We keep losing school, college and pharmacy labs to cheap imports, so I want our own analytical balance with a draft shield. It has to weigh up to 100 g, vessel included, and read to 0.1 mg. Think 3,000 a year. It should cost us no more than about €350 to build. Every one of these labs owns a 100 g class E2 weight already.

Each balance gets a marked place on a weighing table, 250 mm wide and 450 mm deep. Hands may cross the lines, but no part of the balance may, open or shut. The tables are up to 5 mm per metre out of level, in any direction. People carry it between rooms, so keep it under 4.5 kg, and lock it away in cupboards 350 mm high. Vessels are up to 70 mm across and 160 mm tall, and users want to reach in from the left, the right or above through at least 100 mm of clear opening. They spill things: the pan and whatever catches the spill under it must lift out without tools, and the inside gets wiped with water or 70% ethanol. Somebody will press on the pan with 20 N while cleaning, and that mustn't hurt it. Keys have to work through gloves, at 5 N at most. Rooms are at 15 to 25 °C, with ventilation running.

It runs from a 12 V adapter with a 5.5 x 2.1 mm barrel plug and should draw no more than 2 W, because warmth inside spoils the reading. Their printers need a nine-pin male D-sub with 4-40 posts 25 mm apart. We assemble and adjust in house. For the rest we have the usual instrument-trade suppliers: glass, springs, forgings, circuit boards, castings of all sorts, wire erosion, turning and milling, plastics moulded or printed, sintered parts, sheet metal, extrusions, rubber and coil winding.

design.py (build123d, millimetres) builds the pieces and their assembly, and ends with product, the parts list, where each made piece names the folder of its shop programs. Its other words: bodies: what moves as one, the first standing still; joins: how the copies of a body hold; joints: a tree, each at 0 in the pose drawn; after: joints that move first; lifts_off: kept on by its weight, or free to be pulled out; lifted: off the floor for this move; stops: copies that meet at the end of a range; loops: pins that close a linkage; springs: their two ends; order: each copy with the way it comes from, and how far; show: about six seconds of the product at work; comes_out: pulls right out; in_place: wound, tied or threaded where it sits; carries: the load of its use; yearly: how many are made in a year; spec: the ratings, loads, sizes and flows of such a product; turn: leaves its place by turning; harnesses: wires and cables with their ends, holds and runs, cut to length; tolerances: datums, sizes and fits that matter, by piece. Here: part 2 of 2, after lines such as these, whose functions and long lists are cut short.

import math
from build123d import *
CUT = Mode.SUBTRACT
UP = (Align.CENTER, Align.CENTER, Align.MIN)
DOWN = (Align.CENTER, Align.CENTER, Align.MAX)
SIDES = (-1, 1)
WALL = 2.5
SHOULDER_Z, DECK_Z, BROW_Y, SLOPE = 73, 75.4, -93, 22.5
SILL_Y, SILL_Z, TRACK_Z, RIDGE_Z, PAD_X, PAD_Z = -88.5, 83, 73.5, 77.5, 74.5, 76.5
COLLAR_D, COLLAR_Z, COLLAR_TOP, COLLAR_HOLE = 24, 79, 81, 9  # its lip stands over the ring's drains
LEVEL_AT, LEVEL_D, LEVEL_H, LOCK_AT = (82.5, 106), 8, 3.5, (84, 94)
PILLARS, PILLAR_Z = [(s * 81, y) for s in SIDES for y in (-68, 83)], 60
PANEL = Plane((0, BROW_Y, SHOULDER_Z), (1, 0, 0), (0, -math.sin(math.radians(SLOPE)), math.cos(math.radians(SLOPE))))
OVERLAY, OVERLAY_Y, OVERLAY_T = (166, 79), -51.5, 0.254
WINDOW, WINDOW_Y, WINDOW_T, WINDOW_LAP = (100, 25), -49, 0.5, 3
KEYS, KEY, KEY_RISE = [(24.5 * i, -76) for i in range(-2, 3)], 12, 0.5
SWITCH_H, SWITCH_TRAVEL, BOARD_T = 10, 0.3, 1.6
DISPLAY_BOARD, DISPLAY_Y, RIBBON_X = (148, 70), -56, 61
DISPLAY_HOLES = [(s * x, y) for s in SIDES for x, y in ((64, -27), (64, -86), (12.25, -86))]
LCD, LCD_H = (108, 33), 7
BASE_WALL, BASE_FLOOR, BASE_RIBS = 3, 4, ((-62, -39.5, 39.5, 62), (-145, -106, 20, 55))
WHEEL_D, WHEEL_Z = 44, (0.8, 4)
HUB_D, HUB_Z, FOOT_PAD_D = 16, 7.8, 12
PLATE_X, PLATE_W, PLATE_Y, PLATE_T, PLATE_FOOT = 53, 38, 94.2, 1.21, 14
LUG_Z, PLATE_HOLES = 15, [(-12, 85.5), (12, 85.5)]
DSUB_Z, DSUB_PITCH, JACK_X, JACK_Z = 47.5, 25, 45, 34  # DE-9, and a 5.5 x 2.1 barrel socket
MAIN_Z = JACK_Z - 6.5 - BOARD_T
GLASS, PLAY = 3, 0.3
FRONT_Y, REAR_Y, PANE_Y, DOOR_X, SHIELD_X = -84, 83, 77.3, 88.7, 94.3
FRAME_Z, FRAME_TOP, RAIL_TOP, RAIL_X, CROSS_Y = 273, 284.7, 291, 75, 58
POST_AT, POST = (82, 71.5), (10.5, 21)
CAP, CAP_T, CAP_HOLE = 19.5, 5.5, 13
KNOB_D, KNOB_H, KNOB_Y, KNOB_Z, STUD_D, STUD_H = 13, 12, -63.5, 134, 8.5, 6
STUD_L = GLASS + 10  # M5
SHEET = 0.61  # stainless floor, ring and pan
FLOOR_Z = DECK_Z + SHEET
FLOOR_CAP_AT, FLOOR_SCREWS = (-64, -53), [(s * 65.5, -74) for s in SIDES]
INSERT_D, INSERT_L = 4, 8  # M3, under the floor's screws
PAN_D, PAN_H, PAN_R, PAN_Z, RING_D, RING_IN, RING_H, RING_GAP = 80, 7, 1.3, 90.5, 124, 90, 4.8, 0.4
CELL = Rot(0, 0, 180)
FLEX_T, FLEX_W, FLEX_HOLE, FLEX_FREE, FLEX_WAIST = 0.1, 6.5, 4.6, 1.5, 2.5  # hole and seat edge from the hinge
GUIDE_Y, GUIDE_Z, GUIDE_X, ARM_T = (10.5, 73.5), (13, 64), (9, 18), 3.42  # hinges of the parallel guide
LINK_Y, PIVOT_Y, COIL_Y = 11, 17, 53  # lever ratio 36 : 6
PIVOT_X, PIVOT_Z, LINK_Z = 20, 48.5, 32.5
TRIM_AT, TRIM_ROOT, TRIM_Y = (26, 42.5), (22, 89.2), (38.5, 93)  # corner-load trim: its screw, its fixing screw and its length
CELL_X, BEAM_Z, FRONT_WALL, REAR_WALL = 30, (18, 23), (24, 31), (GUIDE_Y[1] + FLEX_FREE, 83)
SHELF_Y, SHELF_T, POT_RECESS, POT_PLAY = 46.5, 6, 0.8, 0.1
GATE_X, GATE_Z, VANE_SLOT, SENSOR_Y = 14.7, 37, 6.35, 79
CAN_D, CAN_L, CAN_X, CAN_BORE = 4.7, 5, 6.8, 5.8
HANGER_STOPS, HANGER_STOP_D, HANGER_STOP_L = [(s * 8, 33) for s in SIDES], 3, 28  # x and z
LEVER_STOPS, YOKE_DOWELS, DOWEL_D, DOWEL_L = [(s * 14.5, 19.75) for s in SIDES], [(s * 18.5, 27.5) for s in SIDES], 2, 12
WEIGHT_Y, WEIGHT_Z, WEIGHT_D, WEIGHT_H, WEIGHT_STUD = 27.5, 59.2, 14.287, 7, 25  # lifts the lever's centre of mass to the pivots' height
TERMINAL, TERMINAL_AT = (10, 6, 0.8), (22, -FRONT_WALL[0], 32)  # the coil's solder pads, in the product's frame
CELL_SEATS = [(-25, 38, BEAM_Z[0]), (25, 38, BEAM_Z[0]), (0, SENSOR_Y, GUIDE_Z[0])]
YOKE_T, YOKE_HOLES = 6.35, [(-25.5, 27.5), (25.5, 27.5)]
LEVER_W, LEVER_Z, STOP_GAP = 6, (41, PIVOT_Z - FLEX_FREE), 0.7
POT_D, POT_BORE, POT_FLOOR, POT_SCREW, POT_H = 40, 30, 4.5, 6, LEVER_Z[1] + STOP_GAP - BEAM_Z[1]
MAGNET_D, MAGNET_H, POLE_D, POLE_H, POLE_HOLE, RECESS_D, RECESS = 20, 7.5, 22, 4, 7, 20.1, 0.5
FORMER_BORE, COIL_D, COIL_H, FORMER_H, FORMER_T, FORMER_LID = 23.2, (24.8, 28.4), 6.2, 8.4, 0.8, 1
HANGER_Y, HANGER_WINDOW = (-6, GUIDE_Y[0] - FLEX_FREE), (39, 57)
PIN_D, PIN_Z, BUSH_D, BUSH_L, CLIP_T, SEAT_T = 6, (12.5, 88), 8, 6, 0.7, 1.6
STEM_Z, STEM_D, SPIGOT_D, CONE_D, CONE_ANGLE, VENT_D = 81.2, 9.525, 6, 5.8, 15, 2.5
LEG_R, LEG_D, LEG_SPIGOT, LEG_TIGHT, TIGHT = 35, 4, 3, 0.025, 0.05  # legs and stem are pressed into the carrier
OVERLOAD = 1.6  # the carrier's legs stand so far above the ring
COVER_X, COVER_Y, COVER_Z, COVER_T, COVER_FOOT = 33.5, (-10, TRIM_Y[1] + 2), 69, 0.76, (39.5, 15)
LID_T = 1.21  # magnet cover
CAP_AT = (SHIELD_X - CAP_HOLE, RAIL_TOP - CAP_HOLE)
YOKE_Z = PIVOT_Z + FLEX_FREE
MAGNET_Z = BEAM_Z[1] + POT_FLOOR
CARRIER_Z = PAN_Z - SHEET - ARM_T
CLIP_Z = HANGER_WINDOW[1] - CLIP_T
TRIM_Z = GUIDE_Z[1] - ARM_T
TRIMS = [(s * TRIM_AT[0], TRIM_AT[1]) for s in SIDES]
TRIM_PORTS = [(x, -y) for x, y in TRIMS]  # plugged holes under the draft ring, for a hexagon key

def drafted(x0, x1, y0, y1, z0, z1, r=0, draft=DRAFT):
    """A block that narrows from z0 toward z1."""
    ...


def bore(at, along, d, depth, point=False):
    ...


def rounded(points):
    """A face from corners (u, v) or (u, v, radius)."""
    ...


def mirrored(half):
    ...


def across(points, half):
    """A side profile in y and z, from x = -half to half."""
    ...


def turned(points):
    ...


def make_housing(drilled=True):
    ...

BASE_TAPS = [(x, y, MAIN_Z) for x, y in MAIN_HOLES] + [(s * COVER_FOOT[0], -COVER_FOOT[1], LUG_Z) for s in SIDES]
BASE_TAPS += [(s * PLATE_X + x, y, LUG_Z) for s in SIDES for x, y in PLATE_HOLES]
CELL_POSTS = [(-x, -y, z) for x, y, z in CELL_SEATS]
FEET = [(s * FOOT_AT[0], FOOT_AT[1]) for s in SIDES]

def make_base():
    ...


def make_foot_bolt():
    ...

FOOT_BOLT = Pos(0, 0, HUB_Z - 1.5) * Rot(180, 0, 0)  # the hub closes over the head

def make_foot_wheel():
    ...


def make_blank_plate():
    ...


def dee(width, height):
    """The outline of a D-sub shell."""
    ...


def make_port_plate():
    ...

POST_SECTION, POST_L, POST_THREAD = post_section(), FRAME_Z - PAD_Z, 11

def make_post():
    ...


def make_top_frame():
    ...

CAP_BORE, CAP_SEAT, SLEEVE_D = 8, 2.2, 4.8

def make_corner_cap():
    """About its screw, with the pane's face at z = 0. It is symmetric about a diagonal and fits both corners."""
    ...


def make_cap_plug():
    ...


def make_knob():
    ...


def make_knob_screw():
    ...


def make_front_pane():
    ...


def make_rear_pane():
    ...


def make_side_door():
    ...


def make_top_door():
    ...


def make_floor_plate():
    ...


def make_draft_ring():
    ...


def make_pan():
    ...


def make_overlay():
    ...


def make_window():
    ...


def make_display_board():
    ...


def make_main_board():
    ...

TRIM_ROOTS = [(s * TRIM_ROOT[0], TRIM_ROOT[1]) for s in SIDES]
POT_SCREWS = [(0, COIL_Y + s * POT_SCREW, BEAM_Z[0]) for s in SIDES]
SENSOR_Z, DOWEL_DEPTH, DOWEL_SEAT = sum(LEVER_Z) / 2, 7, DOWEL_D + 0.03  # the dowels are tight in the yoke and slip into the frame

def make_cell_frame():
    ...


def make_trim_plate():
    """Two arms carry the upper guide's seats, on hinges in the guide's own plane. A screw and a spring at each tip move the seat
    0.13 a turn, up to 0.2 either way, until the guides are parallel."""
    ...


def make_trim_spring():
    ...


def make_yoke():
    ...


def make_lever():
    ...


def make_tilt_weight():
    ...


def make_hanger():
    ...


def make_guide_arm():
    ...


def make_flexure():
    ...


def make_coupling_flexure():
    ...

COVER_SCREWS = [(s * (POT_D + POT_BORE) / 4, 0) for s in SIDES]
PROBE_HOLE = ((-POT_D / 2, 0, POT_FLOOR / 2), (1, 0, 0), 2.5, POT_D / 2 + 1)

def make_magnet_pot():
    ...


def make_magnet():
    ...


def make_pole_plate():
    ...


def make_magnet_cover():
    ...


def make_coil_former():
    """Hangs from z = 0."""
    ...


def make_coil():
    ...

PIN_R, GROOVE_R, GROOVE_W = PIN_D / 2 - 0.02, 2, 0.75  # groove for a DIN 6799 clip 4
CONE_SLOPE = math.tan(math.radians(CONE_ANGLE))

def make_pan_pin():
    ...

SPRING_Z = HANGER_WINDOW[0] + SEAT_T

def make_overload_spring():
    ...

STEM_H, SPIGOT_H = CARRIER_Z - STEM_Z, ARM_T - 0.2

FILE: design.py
def make_pan_stem():
    r, top, vent = (SPIGOT_D + TIGHT) / 2, STEM_H + SPIGOT_H, VENT_D / 2
    with BuildPart() as stem:
        add(turned([(CONE_D / 2, 0), (STEM_D / 2, 0), (STEM_D / 2, STEM_H), (r, STEM_H), (r, top - 0.4), (r - 0.3, top), (vent, top), (vent, (CONE_D / 2 - vent) / CONE_SLOPE)]))
    return stem.part


LEGS, LEG_H = [place.position for place in PolarLocations(LEG_R, 4)], CARRIER_Z - FLOOR_Z - SHEET - OVERLOAD


def make_carrier_leg():
    """Hangs from z = 0."""
    r = (LEG_SPIGOT + LEG_TIGHT) / 2
    with BuildPart() as leg:
        add(turned([(0, -LEG_H), (LEG_D / 2, -LEG_H), (LEG_D / 2, 0), (r, 0), (r, SPIGOT_H - 0.4), (r - 0.3, SPIGOT_H), (0, SPIGOT_H)]))
    return leg.part


def make_pan_carrier():
    reach = PAN_D / 2 - SHEET - PAN_R
    with BuildPart() as carrier:
        with BuildSketch() as star:
            with PolarLocations(reach / 2, 4):
                Rectangle(reach + 4, 6)
            Circle(reach, mode=Mode.INTERSECT)
            fillet([v for v in star.vertices() if Vector(v).length < 10], 10)
            Circle(SPIGOT_D / 2, mode=CUT)
            with Locations(LEGS):
                Circle(LEG_SPIGOT / 2, mode=CUT)
        extrude(amount=ARM_T)
    return carrier.part


COVER_NOTCH, COVER_PORT = (34, 48, 33), 5  # for the wires: from, to, height; and for the trim's key
COVER_TAB, COVER_TIP, COVER_FLAP, COVER_RELIEF, COVER_HOLE = (6, 24), COVER_FOOT[0] + 4.5, 14, 2.5, 9


def make_cell_cover():
    t, x, (y0, y1), tip = COVER_T, COVER_X, COVER_Y, COVER_TIP
    hat = mirrored([(tip, LUG_Z + t), (x, LUG_Z + t, t), (x, COVER_Z, 2 * t)]) + mirrored([(tip, LUG_Z), (x - t, LUG_Z, 2 * t), (x - t, COVER_Z - t, t)])[::-1]
    ends = [(y0, COVER_FLAP), (y0, COVER_Z, 2 * t), (y1, COVER_Z, 2 * t), (y1, COVER_FLAP), (y1 - t, COVER_FLAP), (y1 - t, COVER_Z - t, t), (y0 + t, COVER_Z - t, t), (y0 + t, COVER_FLAP)]
    with BuildPart() as cover:
        with BuildSketch(Plane.XZ.offset(COVER_RELIEF - y1)):
            add(rounded(hat))
        extrude(amount=y1 - y0 - 2 * COVER_RELIEF)
        for a, b in ((y0, COVER_TAB[0]), (COVER_TAB[1], y1)):
            add(drafted(-50, 50, a, b, 0, LUG_Z + 3, draft=0), mode=CUT)
        add(drafted(-x - 2, -x + 2, *COVER_NOTCH[:2], 0, COVER_NOTCH[2], draft=0), mode=CUT)
        add(across(ends, x - COVER_RELIEF))
        add([bore((*at, COVER_Z), (0, 0, -1), COVER_PORT, t) for at in TRIMS], mode=CUT)
        add([bore((0, 0, COVER_Z), (0, 0, -1), COVER_HOLE, t)] + [bore((s * COVER_FOOT[0], COVER_FOOT[1], LUG_Z), (0, 0, 1), 3.4, t) for s in SIDES], mode=CUT)
    return cover.part


# ---------------------------------------------------------------- bought parts

def make_screw(d, length):
    head, high = {2.5: (5, 2.1), 2.9: (5.5, 2.4), 3: (5.6, 2.4), 4: (8, 3.1)}[d]
    with BuildPart() as screw:
        add(turned([(0, -length), (d / 2, -length), (d / 2, 0), (head / 2, 0), (head / 2, high, high / 2), (0, high)]))
    return screw.part


def make_socket_screw():
    with BuildPart() as screw:
        Cylinder(1.5, 20, align=DOWN)
        Cylinder(2.75, 3, align=UP)
    return screw.part


def make_rod(d, length, align=UP):
    with BuildPart() as rod:
        Cylinder(d / 2, length, align=align)
    return rod.part


def make_ring(inner, outer, high, align=UP):
    with BuildPart() as ring:
        Cylinder(outer / 2, high, align=align)
        Cylinder(inner / 2, high, align=align, mode=CUT)
    return ring.part


def make_nut(d, flats, high):
    with BuildPart() as nut:
        with BuildSketch():
            RegularPolygon(flats / 2, 6, major_radius=False)
            Circle(d / 2, mode=CUT)
        extrude(amount=high)
    return nut.part


def make_clip():
    with BuildPart() as clip:
        add(make_ring(2 * GROOVE_R, 9, CLIP_T))
        with Locations((3, 0, 0)):
            Box(6, 3.3, 2, mode=CUT)
    return clip.part


def make_floor_cap():
    with BuildPart() as cap:
        add(turned([(0, 0), (3.9, 0), (3.9, -9), (4.45, -9), (5.3, -3.8), (4.95, -SHEET - WALL), (4.95, 0), (6.5, 0), (6.5, 1.2), (0, 1.5)]))
        with Locations((0, 0, -0.8)), PolarLocations(0, 2, angular_range=180):
            Box(12, 1.4, 9, align=DOWN, mode=CUT)
    return cap.part


def make_level():
    with BuildPart() as level:
        add(turned([(0, 1 - LEVEL_H), (LEVEL_D / 2, 1 - LEVEL_H), (LEVEL_D / 2, 0), (LEVEL_D / 2 + 0.5, 0), (LEVEL_D / 2 + 0.5, 0.5), (2, 0.5), (2, 0.3), (1.6, 0.3), (1.6, 0.5), (0, 0.5)]))
    return level.part


def make_serial_plug():
    """DE-9, male, with the panel's face at z = 0."""
    with BuildPart() as plug:
        with BuildSketch():
            RectangleRounded(30.8, 12.5, 1)
            with GridLocations(DSUB_PITCH, 1, 2, 1):
                Circle(1.55, mode=CUT)
        extrude(amount=0.8)
        add([Solid.extrude(dee(17.8, 9.2), (0, 0, 6.7)), Solid.extrude(dee(18.1, 10.7), (0, 0, -4.5))])
        add(Solid.extrude(Pos(0, 0, 1.2) * dee(16.9, 8.3), (0, 0, 6)), mode=CUT)
        add([bore((2.77 * (i - (n - 1) / 2), y, -8), (0, 0, 1), 1, 14) for n, y in ((5, 1.42), (4, -1.42)) for i in range(n)])
    return plug.part


def make_jack_post():
    with BuildPart() as post:
        add(make_nut(2.85, 4.75, 4.8))
        Cylinder(2.85 / 2, 6, align=DOWN)
        Cylinder(2, 0.5, align=UP)
    return post.part


def make_can():
    """TO-18, looking along z from its flange."""
    with BuildPart() as can:
        Cylinder(CAN_D / 2, CAN_L, align=UP)
        Cylinder(2.75, 0.4, align=DOWN)
    return can.part


def make_terminal():
    with BuildPart() as terminal:
        Box(*TERMINAL, align=UP)
    return terminal.part


def make_probe():
    with BuildPart() as probe:
        Cylinder(1.2, PROBE_HOLE[3] + 1, align=DOWN)
    return probe.part


def make_lcd():
    with BuildPart() as lcd:
        Box(*LCD, LCD_H, align=UP)
    return lcd.part


def make_switch_body():
    with BuildPart() as body:
        Box(12, 12, 3.5, align=UP)
        add(bore((0, 0, 2.2), (0, 0, 1), 7, 2), mode=CUT)
    return body.part


def make_switch_button():
    with BuildPart() as button:
        add(bore((0, 0, 2.7), (0, 0, 1), 6.8, SWITCH_H - 2.7))
    return button.part


# ---------------------------------------------------------------- assembly

def facing(at, way, x=None):
    """The place whose z axis points that way."""
    return Plane(origin=tuple(at), x_dir=x, z_dir=way).location


LEFT, RIGHT, FRONT, BACK, ABOVE, BELOW = (-1, 0, 0), (1, 0, 0), (0, -1, 0), (0, 1, 0), (0, 0, 1), (0, 0, -1)
HOME, FOOT_TURN = Location(), Rot(0, 0, -20)
# Flexures: 1-4 lower guide and 5-8 upper guide (hanger end first), 9-10 pivots. Each has two screws, the front or lower one first
FLEXURES = [CELL * Pos(s * x, y, z) * Rot(0, turn, 0) for z, turn in zip(GUIDE_Z, (180, 0)) for x, y in zip(GUIDE_X, GUIDE_Y) for s in SIDES]
FLEXURES += [CELL * facing((s * PIVOT_X, PIVOT_Y, PIVOT_Z), FRONT, (1, 0, 0)) for s in SIDES]
LINK = CELL * facing((0, LINK_Y, PIVOT_Z), FRONT, (1, 0, 0))
WASHERS = [place * Pos(0, s * FLEX_HOLE, FLEX_T) for place in FLEXURES for s in SIDES]
WASHERS += [CELL * facing((0, LINK_Y, LINK_Z - FLEX_HOLE), BACK), LINK * Pos(0, FLEX_HOLE, FLEX_T)]
KNOBS = [facing((s * (DOOR_X + GLASS), KNOB_Y, KNOB_Z), (s, 0, 0)) for s in SIDES] + [Pos(0, KNOB_Y, FRAME_TOP + GLASS)]
CAPS = [facing((s * CAP_AT[0], FRONT_Y, CAP_AT[1]), FRONT, x) for s, x in zip(SIDES, (ABOVE, (1, 0, 0)))]
DISPLAY = PANEL.location * Pos(0, 0, -SWITCH_H)  # the display board's top
SERIAL = facing((PLATE_X, PLATE_Y, DSUB_Z), BACK, (-1, 0, 0))
POT = CELL * Pos(0, COIL_Y, BEAM_Z[1])
EARTH_AT = (*FLOOR_SCREWS[1], DECK_Z - INSERT_L)

if __name__ == "__main__":
    flexure, washer, arm, door, post = make_flexure(), make_ring(2.7, 6, 0.5), make_guide_arm(), make_side_door(), make_post()
    wheel, bolt, knob, stud, cap, plug = make_foot_wheel(), make_foot_bolt(), make_knob(), make_knob_screw(), make_corner_cap(), make_cap_plug()
    fine, short, medium, yoke_screw, post_screw = make_screw(2.5, 4), make_screw(3, 6), make_screw(3, 8), make_screw(3, 12), make_screw(4, 12)
    tapping, cap_screw, stub, insert = make_screw(2.9, 9.5), make_screw(2.9, 13), make_screw(3, 4), make_ring(3, INSERT_D, INSERT_L, DOWN)
    pad, dowel, stop_pin, bush = make_rod(FOOT_PAD_D, WHEEL_Z[0], DOWN), make_rod(DOWEL_D, DOWEL_L), make_rod(HANGER_STOP_D, HANGER_STOP_L), make_ring(PIN_D, BUSH_D, BUSH_L)
    can, trim_screw, trim_spring = make_can(), make_socket_screw(), make_trim_spring()
    switch, button, jack_post, jack_nut = make_switch_body(), make_switch_button(), make_jack_post(), make_nut(2.85, 4.75, 1.6)
    assembly = Compound(children=[
        HOME * make_base(),  # Base-1
        *[Pos(x, y) * FOOT_TURN * wheel for x, y in FEET],  # Foot wheel
        *[Pos(x, y) * FOOT_TURN * FOOT_BOLT * bolt for x, y in FEET],  # Foot bolt
        *[Pos(x, y, WHEEL_Z[0]) * pad for x, y in FEET],  # Foot pad
        CELL * make_cell_frame(),  # Cell frame-1
        *[CELL * facing((x, FRONT_WALL[1], z), FRONT) * stop_pin for x, z in HANGER_STOPS],  # Hanger stop
        facing(TERMINAL_AT, BACK, RIGHT) * make_terminal(),  # Coil terminal-1
        POT * make_magnet_pot(),  # Magnet pot-1
        CELL * Pos(0, COIL_Y, MAGNET_Z) * make_magnet(),  # Magnet-1
        CELL * Pos(0, COIL_Y, MAGNET_Z + MAGNET_H - RECESS) * make_pole_plate(),  # Pole plate-1
        POT * facing((-POT_D / 2 - 1, 0, POT_FLOOR / 2), LEFT) * make_probe(),  # Temperature probe-1
        POT * Pos(0, 0, POT_H) * make_magnet_cover(),  # Magnet cover-1
        *[POT * Pos(x, y, POT_H + LID_T) * fine for x, y in COVER_SCREWS],  # Magnet cover screw
        *[CELL * facing(at, BELOW) * medium for at in POT_SCREWS],  # Pot screw
        CELL * make_lever(),  # Lever-1
        CELL * Pos(0, COIL_Y, LEVER_Z[0]) * make_coil_former(),  # Coil former-1
        CELL * Pos(0, COIL_Y, LEVER_Z[0] - FORMER_H + FORMER_T) * make_coil(),  # Coil-1
        CELL * facing((0, COIL_Y, LEVER_Z[0] - FORMER_LID), BELOW) * fine,  # Coil screw-1
        CELL * facing((0, WEIGHT_Y, LEVER_Z[0]), BELOW) * make_screw(3, WEIGHT_STUD),  # Weight stud-1
        CELL * Pos(0, WEIGHT_Y, WEIGHT_Z) * make_tilt_weight(),  # Tilt weight-1
        CELL * make_yoke(),  # Yoke-1
        *[CELL * Pos(x, y, YOKE_Z + YOKE_T - DOWEL_L) * dowel for x, y in YOKE_DOWELS],  # Yoke dowel
        *[CELL * Pos(x, y, YOKE_Z + YOKE_T - DOWEL_L) * dowel for x, y in LEVER_STOPS],  # Lever stop
        *[CELL * Pos(x, y, YOKE_Z + YOKE_T) * yoke_screw for x, y in YOKE_HOLES],  # Yoke screw
        facing((-CAN_X, -SENSOR_Y, SENSOR_Z), RIGHT) * can,  # Emitter-1
        facing((CAN_X, -SENSOR_Y, SENSOR_Z), LEFT) * can,
        CELL * Pos(0, 0, TRIM_Z) * make_trim_plate(),  # Trim plate-1
        *[CELL * Pos(x, y, GUIDE_Z[1]) * medium for x, y in TRIM_ROOTS],  # Trim plate screw
        *[CELL * Pos(x, y, YOKE_Z) * trim_spring for x, y in TRIMS],  # Trim spring
        *[CELL * Pos(x, y, GUIDE_Z[1]) * trim_screw for x, y in TRIMS],  # Trim screw
        CELL * make_hanger(),  # Hanger-1
        *[Pos(0, 0, z) * bush for z in (GUIDE_Z[0], HANGER_WINDOW[1])],  # Pin bush
        Pos(0, 0, HANGER_WINDOW[0]) * make_ring(6.4, 12, SEAT_T),  # Spring seat-1
        *[CELL * Pos(0, 0, z) * arm for z in (GUIDE_Z[0], GUIDE_Z[1] - ARM_T)],  # Guide arm
        *[place * flexure for place in FLEXURES],  # Flexure
        LINK * make_coupling_flexure(),  # Coupling flexure-1
        *[place * washer for place in WASHERS],  # Flexure washer
        *[place * Pos(0, 0, 0.5) * fine for place in WASHERS],  # Flexure screw
        CELL * make_pan_pin(),  # Pan pin-1
        Pos(0, 0, SPRING_Z) * make_overload_spring(),  # Overload spring-1
        CELL * Pos(0, 0, CLIP_Z) * Rot(0, 0, 90) * make_clip(),  # Pin clip-1
        *[facing((x, y, z - BASE_WALL), BELOW) * medium for x, y, z in CELL_POSTS],  # Cell screw
        CELL * make_cell_cover(),  # Cell cover-1
        Pos(PLATE_X, 0) * make_port_plate(),  # Port plate-1
        Pos(-PLATE_X, 0) * make_blank_plate(),  # Blank plate-1
        SERIAL * make_serial_plug(),  # Serial plug-1
        *[SERIAL * Pos(s * DSUB_PITCH / 2, 0, 0.8) * jack_post for s in SIDES],  # Jack post
        *[SERIAL * Pos(s * DSUB_PITCH / 2, 0, -PLATE_T - 1.6) * Rot(0, 0, 30) * jack_nut for s in SIDES],  # Jack nut
        Pos(0, 0, MAIN_Z) * make_main_board(),  # Main board-1
        *[Pos(x, y, z + t) * short for (x, y, z), t in zip(BASE_TAPS, [BOARD_T] * 4 + [COVER_T] * 2 + [PLATE_T] * 4)],  # Base screw
        HOME * make_housing(),  # Housing-1
        *[facing((x, y, PILLAR_Z - BASE_WALL), BELOW) * tapping for x, y in PILLARS],  # Housing screw
        DISPLAY * Pos(0, 0, -BOARD_T) * make_display_board(),  # Display board-1
        DISPLAY * Pos(0, WINDOW_Y) * make_lcd(),  # Display-1
        *[DISPLAY * Pos(x, y) * switch for x, y in KEYS],  # Key switch
        *[DISPLAY * Pos(x, y) * button for x, y in KEYS],  # Key button
        *[DISPLAY * facing((x, y, -BOARD_T), BELOW) * tapping for x, y in DISPLAY_HOLES],  # Display screw
        PANEL.location * Pos(0, WINDOW_Y, -OVERLAY_T - WINDOW_T) * make_window(),  # Window-1
        PANEL.location * make_overlay(),  # Overlay-1
        Pos(*LEVEL_AT, SHOULDER_Z) * make_level(),  # Bubble level-1
        Pos(0, 0, DECK_Z) * make_floor_plate(),  # Floor plate-1
        Pos(*FLOOR_CAP_AT, FLOOR_Z) * make_floor_cap(),  # Floor cap-1
        *[Pos(x, y, DECK_Z) * insert for x, y in FLOOR_SCREWS],  # Floor insert
        *[Pos(x, y, FLOOR_Z) * stub for x, y in FLOOR_SCREWS],  # Floor screw
        facing(EARTH_AT, BELOW) * stub,  # Earth screw-1
        *[Pos(s * POST_AT[0], POST_AT[1], PAD_Z + POST_L / 2) * Rot(0, 90 - 90 * s, 0) * post for s in SIDES],  # Post
        *[facing((s * POST_AT[0], POST_AT[1], z), way) * post_screw for z, way in ((DECK_Z - WALL, BELOW), (FRAME_Z + 3, ABOVE)) for s in SIDES],  # Post screw
        facing((0, FRONT_Y + GLASS, 0), FRONT, (1, 0, 0)) * make_front_pane(),  # Front pane-1
        facing((0, PANE_Y + GLASS, 0), FRONT, (1, 0, 0)) * make_rear_pane(),  # Rear pane-1
        HOME * make_top_frame(),  # Top frame-1
        *[place * cap for place in CAPS],  # Corner cap
        *[place * Pos(0, 0, CAP_SEAT) * cap_screw for place in CAPS],  # Cap screw
        *[place * Pos(0, 0, CAP_T) * plug for place in CAPS],  # Cap plug
        *[Pos(x, y, DECK_Z) * plug for x, y in TRIM_PORTS],  # Cap plug
        *[Plane.YZ.offset(x).location * door for x in (-DOOR_X - GLASS, DOOR_X)],  # Side door
        Pos(0, 0, FRAME_TOP) * make_top_door(),  # Top door-1
        *[place * knob for place in KNOBS],  # Knob
        *[place * Pos(0, 0, -GLASS) * Rot(180, 0, 0) * stud for place in KNOBS],  # Knob screw
        Pos(0, 0, FLOOR_Z) * make_draft_ring(),  # Draft ring-1
        Pos(0, 0, STEM_Z) * make_pan_stem(),  # Pan stem-1
        Pos(0, 0, CARRIER_Z) * make_pan_carrier(),  # Pan carrier-1
        *[Pos(at.X, at.Y, CARRIER_Z) * make_carrier_leg() for at in LEGS],  # Carrier leg
        Pos(0, 0, PAN_Z) * make_pan(),  # Pan-1
    ])


def made(name, material, finish, **more):
    return {name: {"folder": name.lower().replace(" ", "_"), "material": material, "finish": finish, **more}}


def copies(name, *numbers):
    return [f"{name}-{n}" for n in numbers]


def clamps(*numbers):
    return copies("Flexure washer", *numbers) + copies("Flexure screw", *numbers)


def put(names, way, travel=40, **more):
    return {"put": names if isinstance(names, list) else [names], "from": list(way), "travel": travel, **more}


def first(name):
    return {"put": [name]}


def clamped(numbers, way):
    return [put(copies("Flexure washer", *numbers), way, 25), put(copies("Flexure screw", *numbers), way, 25)]


def flexing(name, on, moves, y, z, leaf, **more):
    return {"name": name, "type": "hinge", "on": on, "moves": moves, "at": [0, -y, z], "axis": LEFT, "flexes": leaf, **more}


def act(name, joint, to, grip, at, curve, by=(), start=0):
    return {"act": name, "joint": joint, "from": start, "to": to, "grip": grip, "at": list(at), "hold": "Base-1", "by": list(by), "curve": curve, "source": "worked"}


def faces(band, *points):
    return [{"at": list(at), "place": band} for at in points]


def bores(zone, *points):
    return [{"at": list(at), "position": zone} for at in points]


def socket(ref, board="Main board-1"):
    return {"board": board, "ref": ref}


def glued(on, at, along):
    return {"by": "glue", "on": on, "at": at, "along": along}


def leads(size, *nets):
    """From the unit's pins to the plug's, in turn: (net, colour, amps)."""
    return [[net, f"unit.{i}", f"plug.{i}", f"{size} {colour}", amps] for i, (net, colour, amps) in enumerate(nets, 1)]


RIBBON_NETS = "+5V LIGHT SDA GND SCL KEY1 KEY2 KEY3 KEY4 KEY5"
COIL_NETS = (("+5V", "red", 0.02), ("COIL", "white", 0.02))


def pads(x):
    return {"on": "Coil terminal-1", "by": "solder", "at": [TERMINAL_AT[0] + x, TERMINAL_AT[1] + TERMINAL[2], TERMINAL_AT[2]], "out": BACK, "row": ABOVE, "pitch": 2.5}


HARNESSES = [
    {"name": "Coil leads", "after": "Coil screw-1",
     "ends": {"unit": {"on": "Coil-1", "by": "lead", "at": [5.4, 12.6 - COIL_Y, LEVER_Z[0] - FORMER_H + FORMER_T + COIL_H], "out": ABOVE, "row": RIGHT, "pitch": 0.8},
              "plug": {**pads(-3), "after": "@lever"}},
     "holds": {"arm": glued("Lever-1", [4, -32, 43], BACK), "bar": glued("Lever-1", [9, -20, LEVER_Z[0] - 0.8], RIGHT)},
     "runs": [["unit", 11, "arm", 16, [4.5, -25, 40.5], "bar", 17, [16, -18, 36], "plug"]],
     "wires": leads("AWG36", *[(net, "brown", amps) for net, _, amps in COIL_NETS])},
    {"name": "Coil cable", "after": "@cell",
     "ends": {"unit": pads(3), "plug": {**socket("J2"), "after": "Main board-1"}},
     "holds": {"frame": glued("Cell frame-1", [CELL_X + 0.9, -28, 30], FRONT)},
     "runs": [["unit", 17, [29, -19, 31], "frame", 60, [34, -38, 30], [37, -32, 40], [42, -18, 47], "plug"]],
     "wires": leads("AWG30", *COIL_NETS)},
    {"name": "Sensor leads", "after": "@cell",  # soldered to the cans' legs and sleeved, before the cans are glued in
     "ends": {**{end: {"on": unit, "by": "solder", "at": [s * (CAN_X + 0.4), -SENSOR_Y, SENSOR_Z], "out": [s, 0, 0], "row": ABOVE, "pitch": 0.9}
                 for s, end, unit in zip(SIDES, ("emitter", "diode"), ("Emitter-1", "Photodiode-1"))},
              "plug": {**socket("J4"), "after": "Main board-1"}},
     "holds": {"back": glued("Cell frame-1", [0, -REAR_WALL[1] - 0.9, 33], RIGHT), "beam": glued("Cell frame-1", [27, -62, BEAM_Z[1] + POT_RECESS + 1.2], BACK)},
     "runs": [["emitter", 65, [-29, -79, 44], [-31.3, -83, 41], [-25, -86, 36], "back", 60, [27, -86, 32], [31.3, -79, 31], [29, -71, 28], "beam", 65, [31, -47, 28], [35, -42, 31], [41, -32, 47], "plug"],
              ["diode", 55, [29, -79, 44], [31.3, -75, 41], [27, -71, 32], "beam"]],
     "wires": [[net, f"{end}.{pin}", f"plug.{i}", f"AWG30 {colour}", amps] for i, (net, end, pin, colour, amps) in enumerate(
         (("LED", "emitter", 1, "red", 0.01), ("GND", "emitter", 2, "black", 0.01), ("PD", "diode", 1, "yellow", 0.001), ("VREF", "diode", 2, "green", 0.001)), 1)]},
    {"name": "Probe leads", "after": "@cell",
     "ends": {"unit": {"on": "Temperature probe-1", "by": "lead", "at": [POT_D / 2 + 1, -COIL_Y, BEAM_Z[1] + POT_FLOOR / 2], "out": RIGHT, "row": BACK, "pitch": 0.9},
              "plug": {**socket("J3"), "after": "Main board-1"}},
     "runs": [["unit", 75, [27, -50, 29], [34, -40, 27], [36, -28, 34], [40, -8, 47], "plug"]],
     "wires": leads("AWG28", ("TEMP", "blue", 0.001), ("GND", "black", 0.001))},
    {"name": "Serial leads", "after": "Main board-1",  # DE-9: 2 receives, 3 sends, 5 is ground
     "ends": {"unit": {"on": "Serial plug-1", "by": "solder", "at": [PLATE_X, PLATE_Y - 8, DSUB_Z + 1.42], "out": FRONT,
                       "pins": {str(i): [PLATE_X + 2.77 * (3 - pin), PLATE_Y - 8, DSUB_Z + 1.42] for i, pin in enumerate((2, 3, 5), 1)}},
              "plug": socket("J6")},
     "runs": [["unit", 45, [58, 68, 50], "plug"]],
     "wires": leads("AWG26", ("RX", "orange", 0.01), ("TX", "yellow", 0.01), ("GND", "black", 0.01))},
    {"name": "Display ribbon", "after": "Main board-1",
     "ends": {"main": {**socket("J5"), "exit": FRONT}, "display": {**socket("J1", "Display board-1"), "exit": tuple(PANEL.y_dir)}},
     "runs": [["main", 190, [RIBBON_X, -70, 52], [RIBBON_X, -85, 20], "display"]],
     "cables": [{"kind": "ribbon 10-way", "from": "main", "to": "display", "cores": [[net, str(i), str(i), "grey", 0.05] for i, net in enumerate(RIBBON_NETS.split(), 1)]}]},
    {"name": "Floor earth", "after": "Main board-1",
     "ends": {"unit": {"on": "Earth screw-1", "by": "ring M3", "at": EARTH_AT, "out": BACK, "row": BELOW}, "plug": socket("J8")},
     "runs": [["unit", 190, [68, -20, 64], [74, 25, 58], [78, -10, 54], "plug"]],
     "wires": leads("AWG24", ("GND", "green", 0.001))},
]

WHITE, STEEL, ALUMINIUM = "#f1f1ee plastic", "stainless steel 304", "aluminium 6061-T6"
BRASS = {"material": "brass", "finish": "brass"}  # steel would be pulled by the magnet
LIFTS_OUT = {"comes_out": True, "lifts_off": True}
OUTWARD, INWARD = tuple(PANEL.z_dir), tuple(-PANEL.z_dir)
SWING = round(math.degrees(STOP_GAP / (COIL_Y + POT_D / 2 + 0.5 - PIVOT_Y)), 2)
SWAY = SWING * (PIVOT_Y - LINK_Y) / (GUIDE_Y[1] - GUIDE_Y[0])
PAN_LIFT, CARRIER_LIFT, RING_LIFT = 30, 40, COLLAR_TOP - FLOOR_Z - SHEET
SIDE_TRAVEL = POST_AT[1] - POST[1] / 2 - STUD_D / 2 - KNOB_Y
TOP_TRAVEL = CROSS_Y + 0.15 - STUD_D / 2 - KNOB_Y
OPEN = {"left door": SIDE_TRAVEL, "right door": SIDE_TRAVEL, "top door": TOP_TRAVEL}
REACH_IN = {"right door": SIDE_TRAVEL}  # any one of the three doors will do
DOORS = [("left door", "Side door-1", SIDE_TRAVEL, "Post-1"), ("right door", "Side door-2", SIDE_TRAVEL, "Post-2"), ("top door", "Top door-1", TOP_TRAVEL, "Top frame-1")]

product = {
    "name": "Analytical balance, 120 g x 0.1 mg",
    "yearly": 3000,
    "pieces": {  # the 12 V plug-in adapter is bought and packed beside the balance, and is not drawn
        **made("Base", "aluminium A380", "#232c8c paint"),
        **made("Foot wheel", "ABS", "#232c8c plastic"),
        **made("Housing", "ABS", WHITE),
        **made("Top frame", "ABS", WHITE),
        **made("Corner cap", "ABS", WHITE),
        **made("Cap plug", "TPE", WHITE),
        **made("Knob", "ABS", WHITE, threads=[{"male": False, "d": 5, "pitch": 0.8, "from": [0, 0, 0], "to": [0, 0, STUD_L - GLASS + 0.5]}]),
        **made("Knob screw", "PA6", WHITE, threads=[{"male": True, "d": 5, "pitch": 0.8, "from": [0, 0, 1 - GLASS], "to": [0, 0, -STUD_L]}]),
        **made("Post", "aluminium 6063-T6", "aluminium"),
        **made("Front pane", "soda-lime glass", "clear"),
        **made("Rear pane", "soda-lime glass", "clear"),
        **made("Side door", "soda-lime glass", "clear"),
        **made("Top door", "soda-lime glass", "clear"),
        **made("Floor plate", STEEL, "stainless steel"),
        **made("Draft ring", STEEL, "stainless steel"),
        **made("Pan", STEEL, "stainless steel"),
        **made("Pan carrier", "aluminium 5052-H32", "aluminium"),
        **made("Carrier leg", ALUMINIUM, "aluminium"),
        **made("Pan stem", "brass C360", "brass"),
        **made("Pan pin", "stainless steel 303", "stainless steel"),
        **made("Overload spring", STEEL, "stainless steel"),
        **made("Cell frame", ALUMINIUM, "aluminium"),
        **made("Trim plate", ALUMINIUM, "aluminium"),
        **made("Trim spring", STEEL, "stainless steel"),
        **made("Yoke", ALUMINIUM, "aluminium"),
        **made("Tilt weight", "brass C360", "brass"),
        **made("Lever", ALUMINIUM, "aluminium"),
        **made("Hanger", ALUMINIUM, "aluminium"),
        **made("Guide arm", ALUMINIUM, "aluminium"),
        **made("Flexure", "beryllium copper", "copper", flexible=True),
        **made("Coupling flexure", "beryllium copper", "copper", flexible=True),
        **made("Magnet pot", "free-cutting steel 11SMnPb30", "nickel"),
        **made("Magnet", "magnet SmCo", "dark grey"),
        **made("Pole plate", "free-cutting steel 11SMnPb30", "nickel"),
        **made("Magnet cover", "steel DC01", "nickel"),
        **made("Coil former", ALUMINIUM, "aluminium"),
        **made("Coil", "copper winding", "copper"),
        **made("Cell cover", "galvanised steel DX51D", "zinc steel"),
        **made("Port plate", "steel DC01", "black paint"),
        **made("Blank plate", "steel DC01", "black paint"),
        **made("Main board", "FR4", "green"),
        **made("Display board", "FR4", "green"),
        **made("Overlay", "PC", "#4a4c4e plastic", flexible=True),
        **made("Window", "PC", "clear"),
        "Foot bolt": {"bought": "ISO4017 M6x16"},
        **{name: {"bought": "ISO7045 M2.5x4", **BRASS} for name in ("Flexure screw", "Magnet cover screw", "Coil screw")},
        "Foot pad": {"bought": "FOOT 12x0.8"},

        "Trim screw": {"bought": "ISO4762 M3x20"},  # these, the tilt weight and all other screws of the cell are locked with varnish
        "Weight stud": {"bought": "ISO7045 M3x25", **BRASS},
        # While the flexures are screwed down, sleeves on these pins hold hanger and lever in the middle of their holes
        "Hanger stop": {"bought": "ISO2338 3x28"},
        **{name: {"bought": "ISO2338 2x12"} for name in ("Lever stop", "Yoke dowel")},
        "Pin bush": {"bought": "wrapped composite bush 6 x 8 x 6, bronze backed", "material": "bronze strip with PTFE lining", "finish": "bronze", "grams": 1},
        "Spring seat": {"bought": "ISO7089 M6", **BRASS},
        **{name: {"bought": "ISO7045 M3x8"} for name in ("Pot screw", "Trim plate screw", "Cell screw")},
        **{name: {"bought": "ISO7045 M3x4"} for name in ("Floor screw", "Earth screw")},
        **{name: {"bought": "TAPPING 2.9x9.5"} for name in ("Housing screw", "Display screw")},
        "Base screw": {"bought": "ISO7045 M3x6"},
        "Yoke screw": {"bought": "ISO7045 M3x12"},
        "Post screw": {"bought": "ISO7045 M4x12"},
        "Cap screw": {"bought": "TAPPING 2.9x13"},
        "Flexure washer": {"bought": "ISO7089 M2.5", **BRASS},
        "Floor insert": {"bought": "INSERT M3x8"},
        "Pin clip": {"bought": "DIN6799 4", "material": "phosphor bronze", "finish": "bronze"},
        "Floor cap": {"bought": "hole plug 10 mm, flat head 13, panel 0.8 to 3.2", "material": "pa66", "finish": "grey plastic", "grams": 0.48},
        "Bubble level": {"bought": "circular bubble level 8 x 3 with rim", "material": "acrylic", "finish": "#6f7a5a plastic", "grams": 0.3},
        "Serial plug": {"bought": "D-sub 9 male panel plug, solder cups", "material": "steel", "finish": "nickel", "grams": 6},
        "Jack post": {"bought": "D-sub jack post 4-40 x 6", "material": "brass", "finish": "nickel", "grams": 0.8,
                      "threads": [{"male": True, "d": 2.85, "pitch": 0.635, "from": [0, 0, 0], "to": [0, 0, -6]}]},
        "Jack nut": {"bought": "small hexagon nut 4-40", "material": "brass", "finish": "nickel", "grams": 0.2,
                     "threads": [{"male": False, "d": 2.85, "pitch": 0.635, "from": [0, 0, 0], "to": [0, 0, 1.6]}]},
        "Emitter": {"bought": "infrared emitter 880 nm in a TO-18 can, 10 mA", "material": "steel", "finish": "nickel", "grams": 0.3},
        "Photodiode": {"bought": "dual photodiode sensor in a TO-18 can", "material": "steel", "finish": "nickel", "grams": 0.3},
        "Coil terminal": {"bought": "bondable solder terminal, two pads, 10 x 6", "material": "FR4", "finish": "copper", "grams": 0.1},
        "Temperature probe": {"bought": "NTC 10k temperature sensor in a 2.4 x 22 tube, with leads", "material": "stainless steel", "finish": "stainless steel", "grams": 0.6},
        "Display": {"bought": "segment LCD 108 x 33, 7 digits of 16 mm, I2C driver on glass, LED backlight 3 V 40 mA", "material": "glass", "finish": "#9dbcf5 plastic", "grams": 38},
        "Key switch": {"bought": "surface-mount tactile key 12 x 12 x 10, 1.3 N", "material": "pa6", "finish": "black plastic", "grams": 0.85},
        "Key button": {"bought": "surface-mount tactile key 12 x 12 x 10, 1.3 N", "material": "pom", "finish": "grey plastic", "grams": 0.35},
    },
    "bodies": {  # a flexure is screwed to two bodies and bends between them; it is listed with one
        "frame": ["Base-1"],
        "lever": ["Lever-1", "Coil former-1", "Coil-1", "Coil screw-1", "Weight stud-1", "Tilt weight-1", *clamps(17, 19, 22)],
        "coupling": ["Coupling flexure-1"],
        "lower arm": ["Guide arm-1", *copies("Flexure", 1, 2), *clamps(2, 4, 5, 7)],
        "upper arm": ["Guide arm-2", *copies("Flexure", 5, 6), *clamps(10, 12, 13, 15)],
        "hanger": ["Hanger-1", "Overload spring-1", "Spring seat-1", *copies("Pin bush", 1, 2), *clamps(1, 3, 9, 11, 21)],
        "pin": ["Pan pin-1", "Pin clip-1"],
        "carrier": ["Pan stem-1", "Pan carrier-1", *copies("Carrier leg", 1, 2, 3, 4)],
        "pan": ["Pan-1"],
        "ring": ["Draft ring-1"],
        **{name: [glass, f"Knob-{i}", f"Knob screw-{i}"] for i, (name, glass, _, _) in enumerate(DOORS, 1)},
        **{f"foot {i}": [f"Foot wheel-{i}", f"Foot bolt-{i}", f"Foot pad-{i}"] for i in (1, 2)},
        **{f"button {i}": [f"Key button-{i}"] for i in range(1, 6)},
    },
    "joins": [  # "glue" is epoxy in the cell, varnish on the coil and the tilt weight's thread, adhesive backing on the films and soft silicone under the pane
        ["Magnet-1", "Magnet pot-1", "glue"], ["Pole plate-1", "Magnet-1", "glue"], ["Temperature probe-1", "Magnet pot-1", "glue"],
        ["Coil-1", "Coil former-1", "glue"], ["Tilt weight-1", "Weight stud-1", "glue"], ["Pan stem-1", "Pan carrier-1", "press"], ["Display-1", "Display board-1", "solder"],
        ["Window-1", "Housing-1", "glue"], ["Overlay-1", "Housing-1", "glue"], ["Bubble level-1", "Housing-1", "glue"],
        ["Front pane-1", "Housing-1", "glue"], ["Floor cap-1", "Housing-1", "snap"],
        *[[f"Key switch-{i}", "Display board-1", "solder"] for i in range(1, 6)],
        *[[f"Foot wheel-{i}", f"Foot bolt-{i}", "overmould"] for i in (1, 2)],
        *[[f"Carrier leg-{i}", "Pan carrier-1", "press"] for i in range(1, 5)],
        *[[f"Cap plug-{i}", seat, "press"] for i, seat in enumerate(("Corner cap-1", "Corner cap-2", "Housing-1", "Housing-1"), 1)],
        *[[f"Foot pad-{i}", f"Foot wheel-{i}", "glue"] for i in (1, 2)],
        *[[unit, "Cell frame-1", "glue"] for unit in ("Emitter-1", "Photodiode-1", "Coil terminal-1")],
        *[[f"{name}-{i}", seat, "press"] for i in (1, 2) for name, seat in (
            ("Hanger stop", "Cell frame-1"), ("Lever stop", "Yoke-1"), ("Yoke dowel", "Yoke-1"), ("Pin bush", "Hanger-1"), ("Floor insert", "Housing-1"))],
    ],
    "joints": [
        # In use the coil holds the lever at 0; switched off, it lies on a stop
        flexing("lever", "frame", "lever", PIVOT_Y, PIVOT_Z, "Flexure-9", range=[-SWING, SWING], holds_by="load"),
        flexing("coupling", "lever", "coupling", LINK_Y, PIVOT_Z, "Coupling flexure-1", range=[-SWING, SWING]),
        flexing("lower guide", "frame", "lower arm", GUIDE_Y[1], GUIDE_Z[0], "Flexure-3", range=[-SWAY, SWAY]),
        flexing("upper guide", "frame", "upper arm", GUIDE_Y[1], GUIDE_Z[1], "Flexure-7", range=[-SWAY, SWAY]),
        flexing("hanger", "upper arm", "hanger", GUIDE_Y[0], GUIDE_Z[1], "Flexure-5", range=[-SWAY, SWAY]),
        {"name": "overload", "type": "slide", "on": "hanger", "moves": "pin", "at": [0, 0, CLIP_Z], "axis": BELOW, "range": [0, OVERLOAD]},
        {"name": "carrier", "type": "slide", "on": "pin", "moves": "carrier", "at": [0, 0, STEM_Z], "axis": ABOVE, "range": [0, CARRIER_LIFT], **LIFTS_OUT, "after": {"pan": PAN_LIFT, **REACH_IN}},
        {"name": "pan", "type": "slide", "on": "carrier", "moves": "pan", "at": [0, 0, PAN_Z], "axis": ABOVE, "range": [0, PAN_LIFT], **LIFTS_OUT, "after": REACH_IN},
        # The range ends where the ring leaves its collar; the hand lifts it on over the pin and out of a door
        {"name": "ring", "type": "slide", "on": "frame", "moves": "ring", "at": [0, 0, FLOOR_Z], "axis": ABOVE, "range": [0, RING_LIFT], "lifts_off": True, "after": {"carrier": CARRIER_LIFT, **REACH_IN}},
        *[{"name": name, "type": "slide", "on": "frame", "moves": name, "at": list(place.position), "axis": BACK, "range": [0, travel]}
          for (name, _, travel, _), place in zip(DOORS, KNOBS)],
        # A foot is turned on the bench, and raises the balance; its first five turns do the levelling
        *[{"name": f"foot {i}", "type": "screw", "on": "frame", "moves": f"foot {i}", "at": [x, y, HUB_Z], "axis": BELOW, "pitch": 1, "range": [-540, 4680], "lifted": True, "comes_out": True}
          for i, (x, y) in enumerate(FEET, 1)],
        # The finger presses the overlay, whose pillow bends down with the button
        *[{"name": f"button {i}", "type": "slide", "on": "frame", "moves": f"button {i}", "at": list(PANEL.from_local_coords(at)), "axis": INWARD, "range": [0, SWITCH_TRAVEL]}
          for i, at in enumerate(KEYS, 1)],
    ],
    "loops": [
        {"between": ["lower arm", "hanger"], "at": [0, -GUIDE_Y[0], GUIDE_Z[0]], "axis": LEFT},
        {"between": ["coupling", "hanger"], "at": [0, -LINK_Y, LINK_Z], "axis": LEFT},
    ],
    "stops": [
        {"joint": "lever", "at": SWING, "between": ["Lever-1", "Magnet cover-1"]},
        {"joint": "lever", "at": -SWING, "between": ["Lever-1", "Magnet pot-1"]},
        {"joint": "overload", "at": 0, "between": ["Pin clip-1", "Hanger-1"]},
        {"joint": "overload", "at": OVERLOAD, "between": ["Carrier leg-1", "Draft ring-1"]},
        *[{"joint": name, "at": 0, "between": pair} for name, *pair in (("carrier", "Pan stem-1", "Pan pin-1"), ("pan", "Pan-1", "Pan carrier-1"), ("ring", "Draft ring-1", "Floor plate-1"))],
        *[{"joint": name, "at": travel, "between": [f"Knob screw-{i}", stop]} for i, (name, _, travel, stop) in enumerate(DOORS, 1)],
        *[{"joint": name, "at": 0, "between": [glass, f"Corner cap-{min(i, 2)}"]} for i, (name, glass, _, _) in enumerate(DOORS, 1)],
    ],
    "carries": [{"on": ["Pan-1"], "newtons": 1.2}],
    "springs": [{"copy": "Overload spring-1", "from": ["hanger", [0, 0, SPRING_Z]], "to": ["pin", [0, 0, CLIP_Z]]}],
    "harnesses": HARNESSES,
    "tolerances": {name: {"general": "ISO 2768-mK", "features": features} for name, features in {
        "Base": faces(0.012, *[(x + 3, y, z) for x, y, z in CELL_POSTS]),  # the cell must not be strained
        # The guide's seats lie within the trim's range, and the stop pins in the middle of their holes
        "Cell frame": faces(0.015, *[(x + 3, y, z) for x, y, z in CELL_SEATS[1:]]) + faces(0.02, (GUIDE_X[0], TRIM_ROOT[1], TRIM_Z), (TRIM_AT[0], SHELF_Y - 10, YOKE_Z))
                      + bores(0.02, *[(x, y, YOKE_Z - 3) for x, y in YOKE_DOWELS]) + bores(0.05, *[(x, FRONT_WALL[0] + 3, z) for x, z in HANGER_STOPS]),
        "Hanger": faces(0.02, *[(GUIDE_X[0], 0, z) for z in GUIDE_Z]) + bores(0.05, *[(x, 0, z) for x, z in HANGER_STOPS]),
        "Yoke": bores(0.02, *[(x, y, YOKE_Z + 3) for x, y in YOKE_DOWELS + LEVER_STOPS]),
        "Lever": bores(0.05, *[(x, y, SENSOR_Z) for x, y in LEVER_STOPS]),
        "Post": faces(0.2, (0, POST[1] / 2 - 0.8, POST_L / 2)),
    }.items()},
    "order": [
        first("Base-1"),
        *[step for i in (1, 2) for step in (
            {"group": f"foot {i}", "steps": [first(f"Foot bolt-{i}"), put(f"Foot wheel-{i}", BELOW), put(f"Foot pad-{i}", BELOW)]}, put(f"@foot {i}", BELOW, 25))],
        {"group": "cell", "steps": [
            first("Cell frame-1"), put([*copies("Hanger stop", 1, 2), "Coil terminal-1"], BACK), put("Emitter-1", LEFT), put("Photodiode-1", RIGHT),
            {"group": "magnet", "steps": [first("Magnet pot-1"), put("Magnet-1", ABOVE), put("Pole plate-1", ABOVE), put("Temperature probe-1", RIGHT)]},
            put("@magnet", ABOVE, 50), put(copies("Pot screw", 1, 2), BELOW),
            {"group": "lever", "steps": [first("Coil former-1"), {"put": ["Coil-1"], "in_place": "wound"}, put("Lever-1", ABOVE), put("Coil screw-1", BELOW), put("Weight stud-1", BELOW)]},
            {"group": "yoke", "steps": [first("Yoke-1"), put(copies("Yoke dowel", 1, 2) + copies("Lever stop", 1, 2), ABOVE)]},
            put("@lever", ABOVE), put("@yoke", ABOVE), put(copies("Yoke screw", 1, 2), ABOVE),
            put(copies("Flexure", 9, 10), BACK), *clamped(range(17, 21), BACK),
            put("Magnet cover-1", ABOVE), put(copies("Magnet cover screw", 1, 2), ABOVE), put("Tilt weight-1", ABOVE),
            put(copies("Trim spring", 1, 2), ABOVE), put("Trim plate-1", ABOVE), put(copies("Trim plate screw", 1, 2) + copies("Trim screw", 1, 2), ABOVE),
            {"group": "hanger", "steps": [first("Hanger-1"), put("Pin bush-1", BELOW), put("Pin bush-2", ABOVE), put("Coupling flexure-1", FRONT), *clamped([21], FRONT)]},
            put("@hanger", BACK), *clamped([22], BACK),
            *[step for i, way in enumerate((BELOW, ABOVE)) for step in (
                {"group": f"guide {i}", "steps": [first(f"Guide arm-{i + 1}"), put(copies("Flexure", *range(4 * i + 1, 4 * i + 5)), way), *clamped([8 * i + n for n in (2, 4, 5, 7)], way)]},
                put(f"@guide {i}", way), *clamped([8 * i + n for n in (1, 3, 6, 8)], way))],
            put("Spring seat-1", BACK), put("Overload spring-1", BACK), put("Pan pin-1", ABOVE, 80), put("Pin clip-1", BACK)]},
        put("@cell", ABOVE, 70), put(copies("Cell screw", 1, 2, 3), BELOW),
        {"group": "ports", "steps": [first("Port plate-1"), put("Serial plug-1", BACK), put(copies("Jack post", 1, 2), BACK), put(copies("Jack nut", 1, 2), FRONT)]},
        {"put": ["@ports"], "path": [[0, 0, 60]]}, put("Blank plate-1", ABOVE, 60), put("Cell cover-1", ABOVE, 80), put(copies("Base screw", *range(5, 11)), ABOVE, 10),
        {"put": ["Main board-1"], "path": [[0, -3, 0], [0, 0, 2], [0, -7, 0], [0, 0, 60]]}, put(copies("Base screw", 1, 2, 3, 4), ABOVE),
        {"group": "top", "steps": [
            first("Housing-1"),
            {"group": "display", "steps": [first("Display board-1"), put("Display-1", OUTWARD), *[put([f"Key switch-{i}", f"Key button-{i}"], OUTWARD) for i in range(1, 6)]]},
            put("@display", INWARD, 60), put(copies("Display screw", *range(1, 7)), INWARD), put("Window-1", OUTWARD), put("Overlay-1", OUTWARD),
            put(["Bubble level-1", *copies("Floor insert", 1, 2)], ABOVE), put("Earth screw-1", BELOW),
            put("Floor plate-1", ABOVE), put(["Floor cap-1", *copies("Floor screw", 1, 2), *copies("Cap plug", 3, 4)], ABOVE),
            put(copies("Post", 1, 2), ABOVE), put(copies("Post screw", 1, 2), BELOW)]},
        put("@top", ABOVE, 100), put(copies("Housing screw", 1, 2, 3, 4), BELOW, 70),
        put("Draft ring-1", ABOVE), {"group": "carrier", "steps": [first("Pan stem-1"), put("Pan carrier-1", ABOVE), put(copies("Carrier leg", 1, 2, 3, 4), BELOW)]}, put("@carrier", ABOVE), put("Pan-1", ABOVE),
        put("Rear pane-1", ABOVE, 210),
        *[step for i, way in enumerate((LEFT, RIGHT), 1) for step in (
            {"group": f"door {i}", "steps": [first(f"Side door-{i}"), put(f"Knob screw-{i}", [-v for v in way]), put(f"Knob-{i}", way)]}, put(f"@door {i}", ABOVE, 220))],
        put("Top frame-1", ABOVE), put(copies("Post screw", 3, 4), ABOVE),
        {"group": "door 3", "steps": [first("Top door-1"), put("Knob screw-3", BELOW), put("Knob-3", ABOVE)]}, put("@door 3", FRONT, 180),
        {"put": ["Front pane-1"], "turn": {"at": [0, FRONT_Y, DECK_Z], "axis": RIGHT, "angle": 2}, "path": [[0, 0, 12], [0, -60, 0]]},
        put(copies("Corner cap", 1, 2), FRONT), put(copies("Cap screw", 1, 2), FRONT), put(copies("Cap plug", 1, 2), FRONT),
    ],
    "show": [
        {"move": {"button 1": SWITCH_TRAVEL}, "seconds": 0.3}, {"move": {"button 1": 0}, "light": True, "seconds": 0.4},
        {"move": OPEN, "seconds": 1.8},
        {"move": {"lever": SWING}, "seconds": 0.4}, {"move": {"lever": 0}, "seconds": 0.6},
        {"move": dict.fromkeys(OPEN, 0), "seconds": 1.8},
        {"move": {"button 5": SWITCH_TRAVEL}, "seconds": 0.3}, {"move": {"button 5": 0}, "seconds": 0.4},
    ],
    "spec": {
        "size": [208, 301, 300], "grams": 3650,
        "volts": 12, "watts": 1.5, "range_c": [15, 25],
        "wetted": ["Pan-1", "Draft ring-1", "Floor plate-1"], "meets": ["water", "ethanol"], "mates": [],  # the flat pan follows no standard
        "acts": [
            act("level", "foot 1", 360, "Foot wheel-1", (Pos(*FEET[0]) * FOOT_TURN * Pos(-WHEEL_D / 2, 0, WHEEL_Z[1] / 2)).position, [[0, 45], [20, 35], [360, 35]],
                [["Foot bolt-1", "Base-1"], "the pad's friction on the bench"]),
            {"act": "plug in", "mate": "barrel plug 5.5 x 2.1", "from": 0, "to": 9, "grip": "Main board-1", "at": [JACK_X, PLATE_Y, JACK_Z], "hold": "Housing-1",
             "by": ["the socket's contact springs"], "curve": [[0, 0], [3, 8], [8.5, 6], [9, 15]], "source": "worked"},
            act("key press", "button 5", SWITCH_TRAVEL, "Key button-5", PANEL.from_local_coords(KEYS[4]), [[0, 1.7], [0.17, 3.7], [0.22, 3.3], [SWITCH_TRAVEL, 4]], ["the bought switch's dome", "the overlay's film"]),
            *[act(f"slide {name} open", name, travel, f"Knob-{i}", (place * Pos(0, 0, KNOB_H / 2)).position, [[0, 1.1], [2, 0.8], [travel, 1]], [[glass, track]])
              for i, ((name, glass, travel, _), place, track) in enumerate(zip(DOORS, KNOBS, ("Housing-1", "Housing-1", "Top frame-1")), 1)],
            {"act": "lift vessel", "mate": "beaker 50 ml", "from": 0, "to": 20, "grip": "Pan-1", "at": [0, 0, PAN_Z], "hold": "Base-1",
             "by": ["the weight of vessel and sample"], "curve": [[0, 1.2], [20, 1.2]], "source": "worked"},
            act("slide right door shut", "right door", 0, "Knob-2", (KNOBS[1] * Pos(0, 0, KNOB_H / 2)).position, [[SIDE_TRAVEL, 1.2], [SIDE_TRAVEL - 2, 1], [0, 0.8]], [["Side door-2", "Housing-1"]], SIDE_TRAVEL),
            act("lift pan", "pan", PAN_LIFT, "Pan-1", (0, PAN_D / 2, PAN_Z - PAN_H / 2), [[0, 0.3], [PAN_LIFT, 0.3]]),
            act("lift carrier", "carrier", CARRIER_LIFT, "Pan carrier-1", (5.9, 5.9, CARRIER_Z + ARM_T / 2), [[0, 0.4], [CARRIER_LIFT, 0.4]]),
            act("lift ring", "ring", RING_LIFT, "Draft ring-1", (RING_IN / 2, 0, FLOOR_Z + RING_H), [[0, 0.55], [RING_LIFT, 0.55]]),
        ],
    },
}
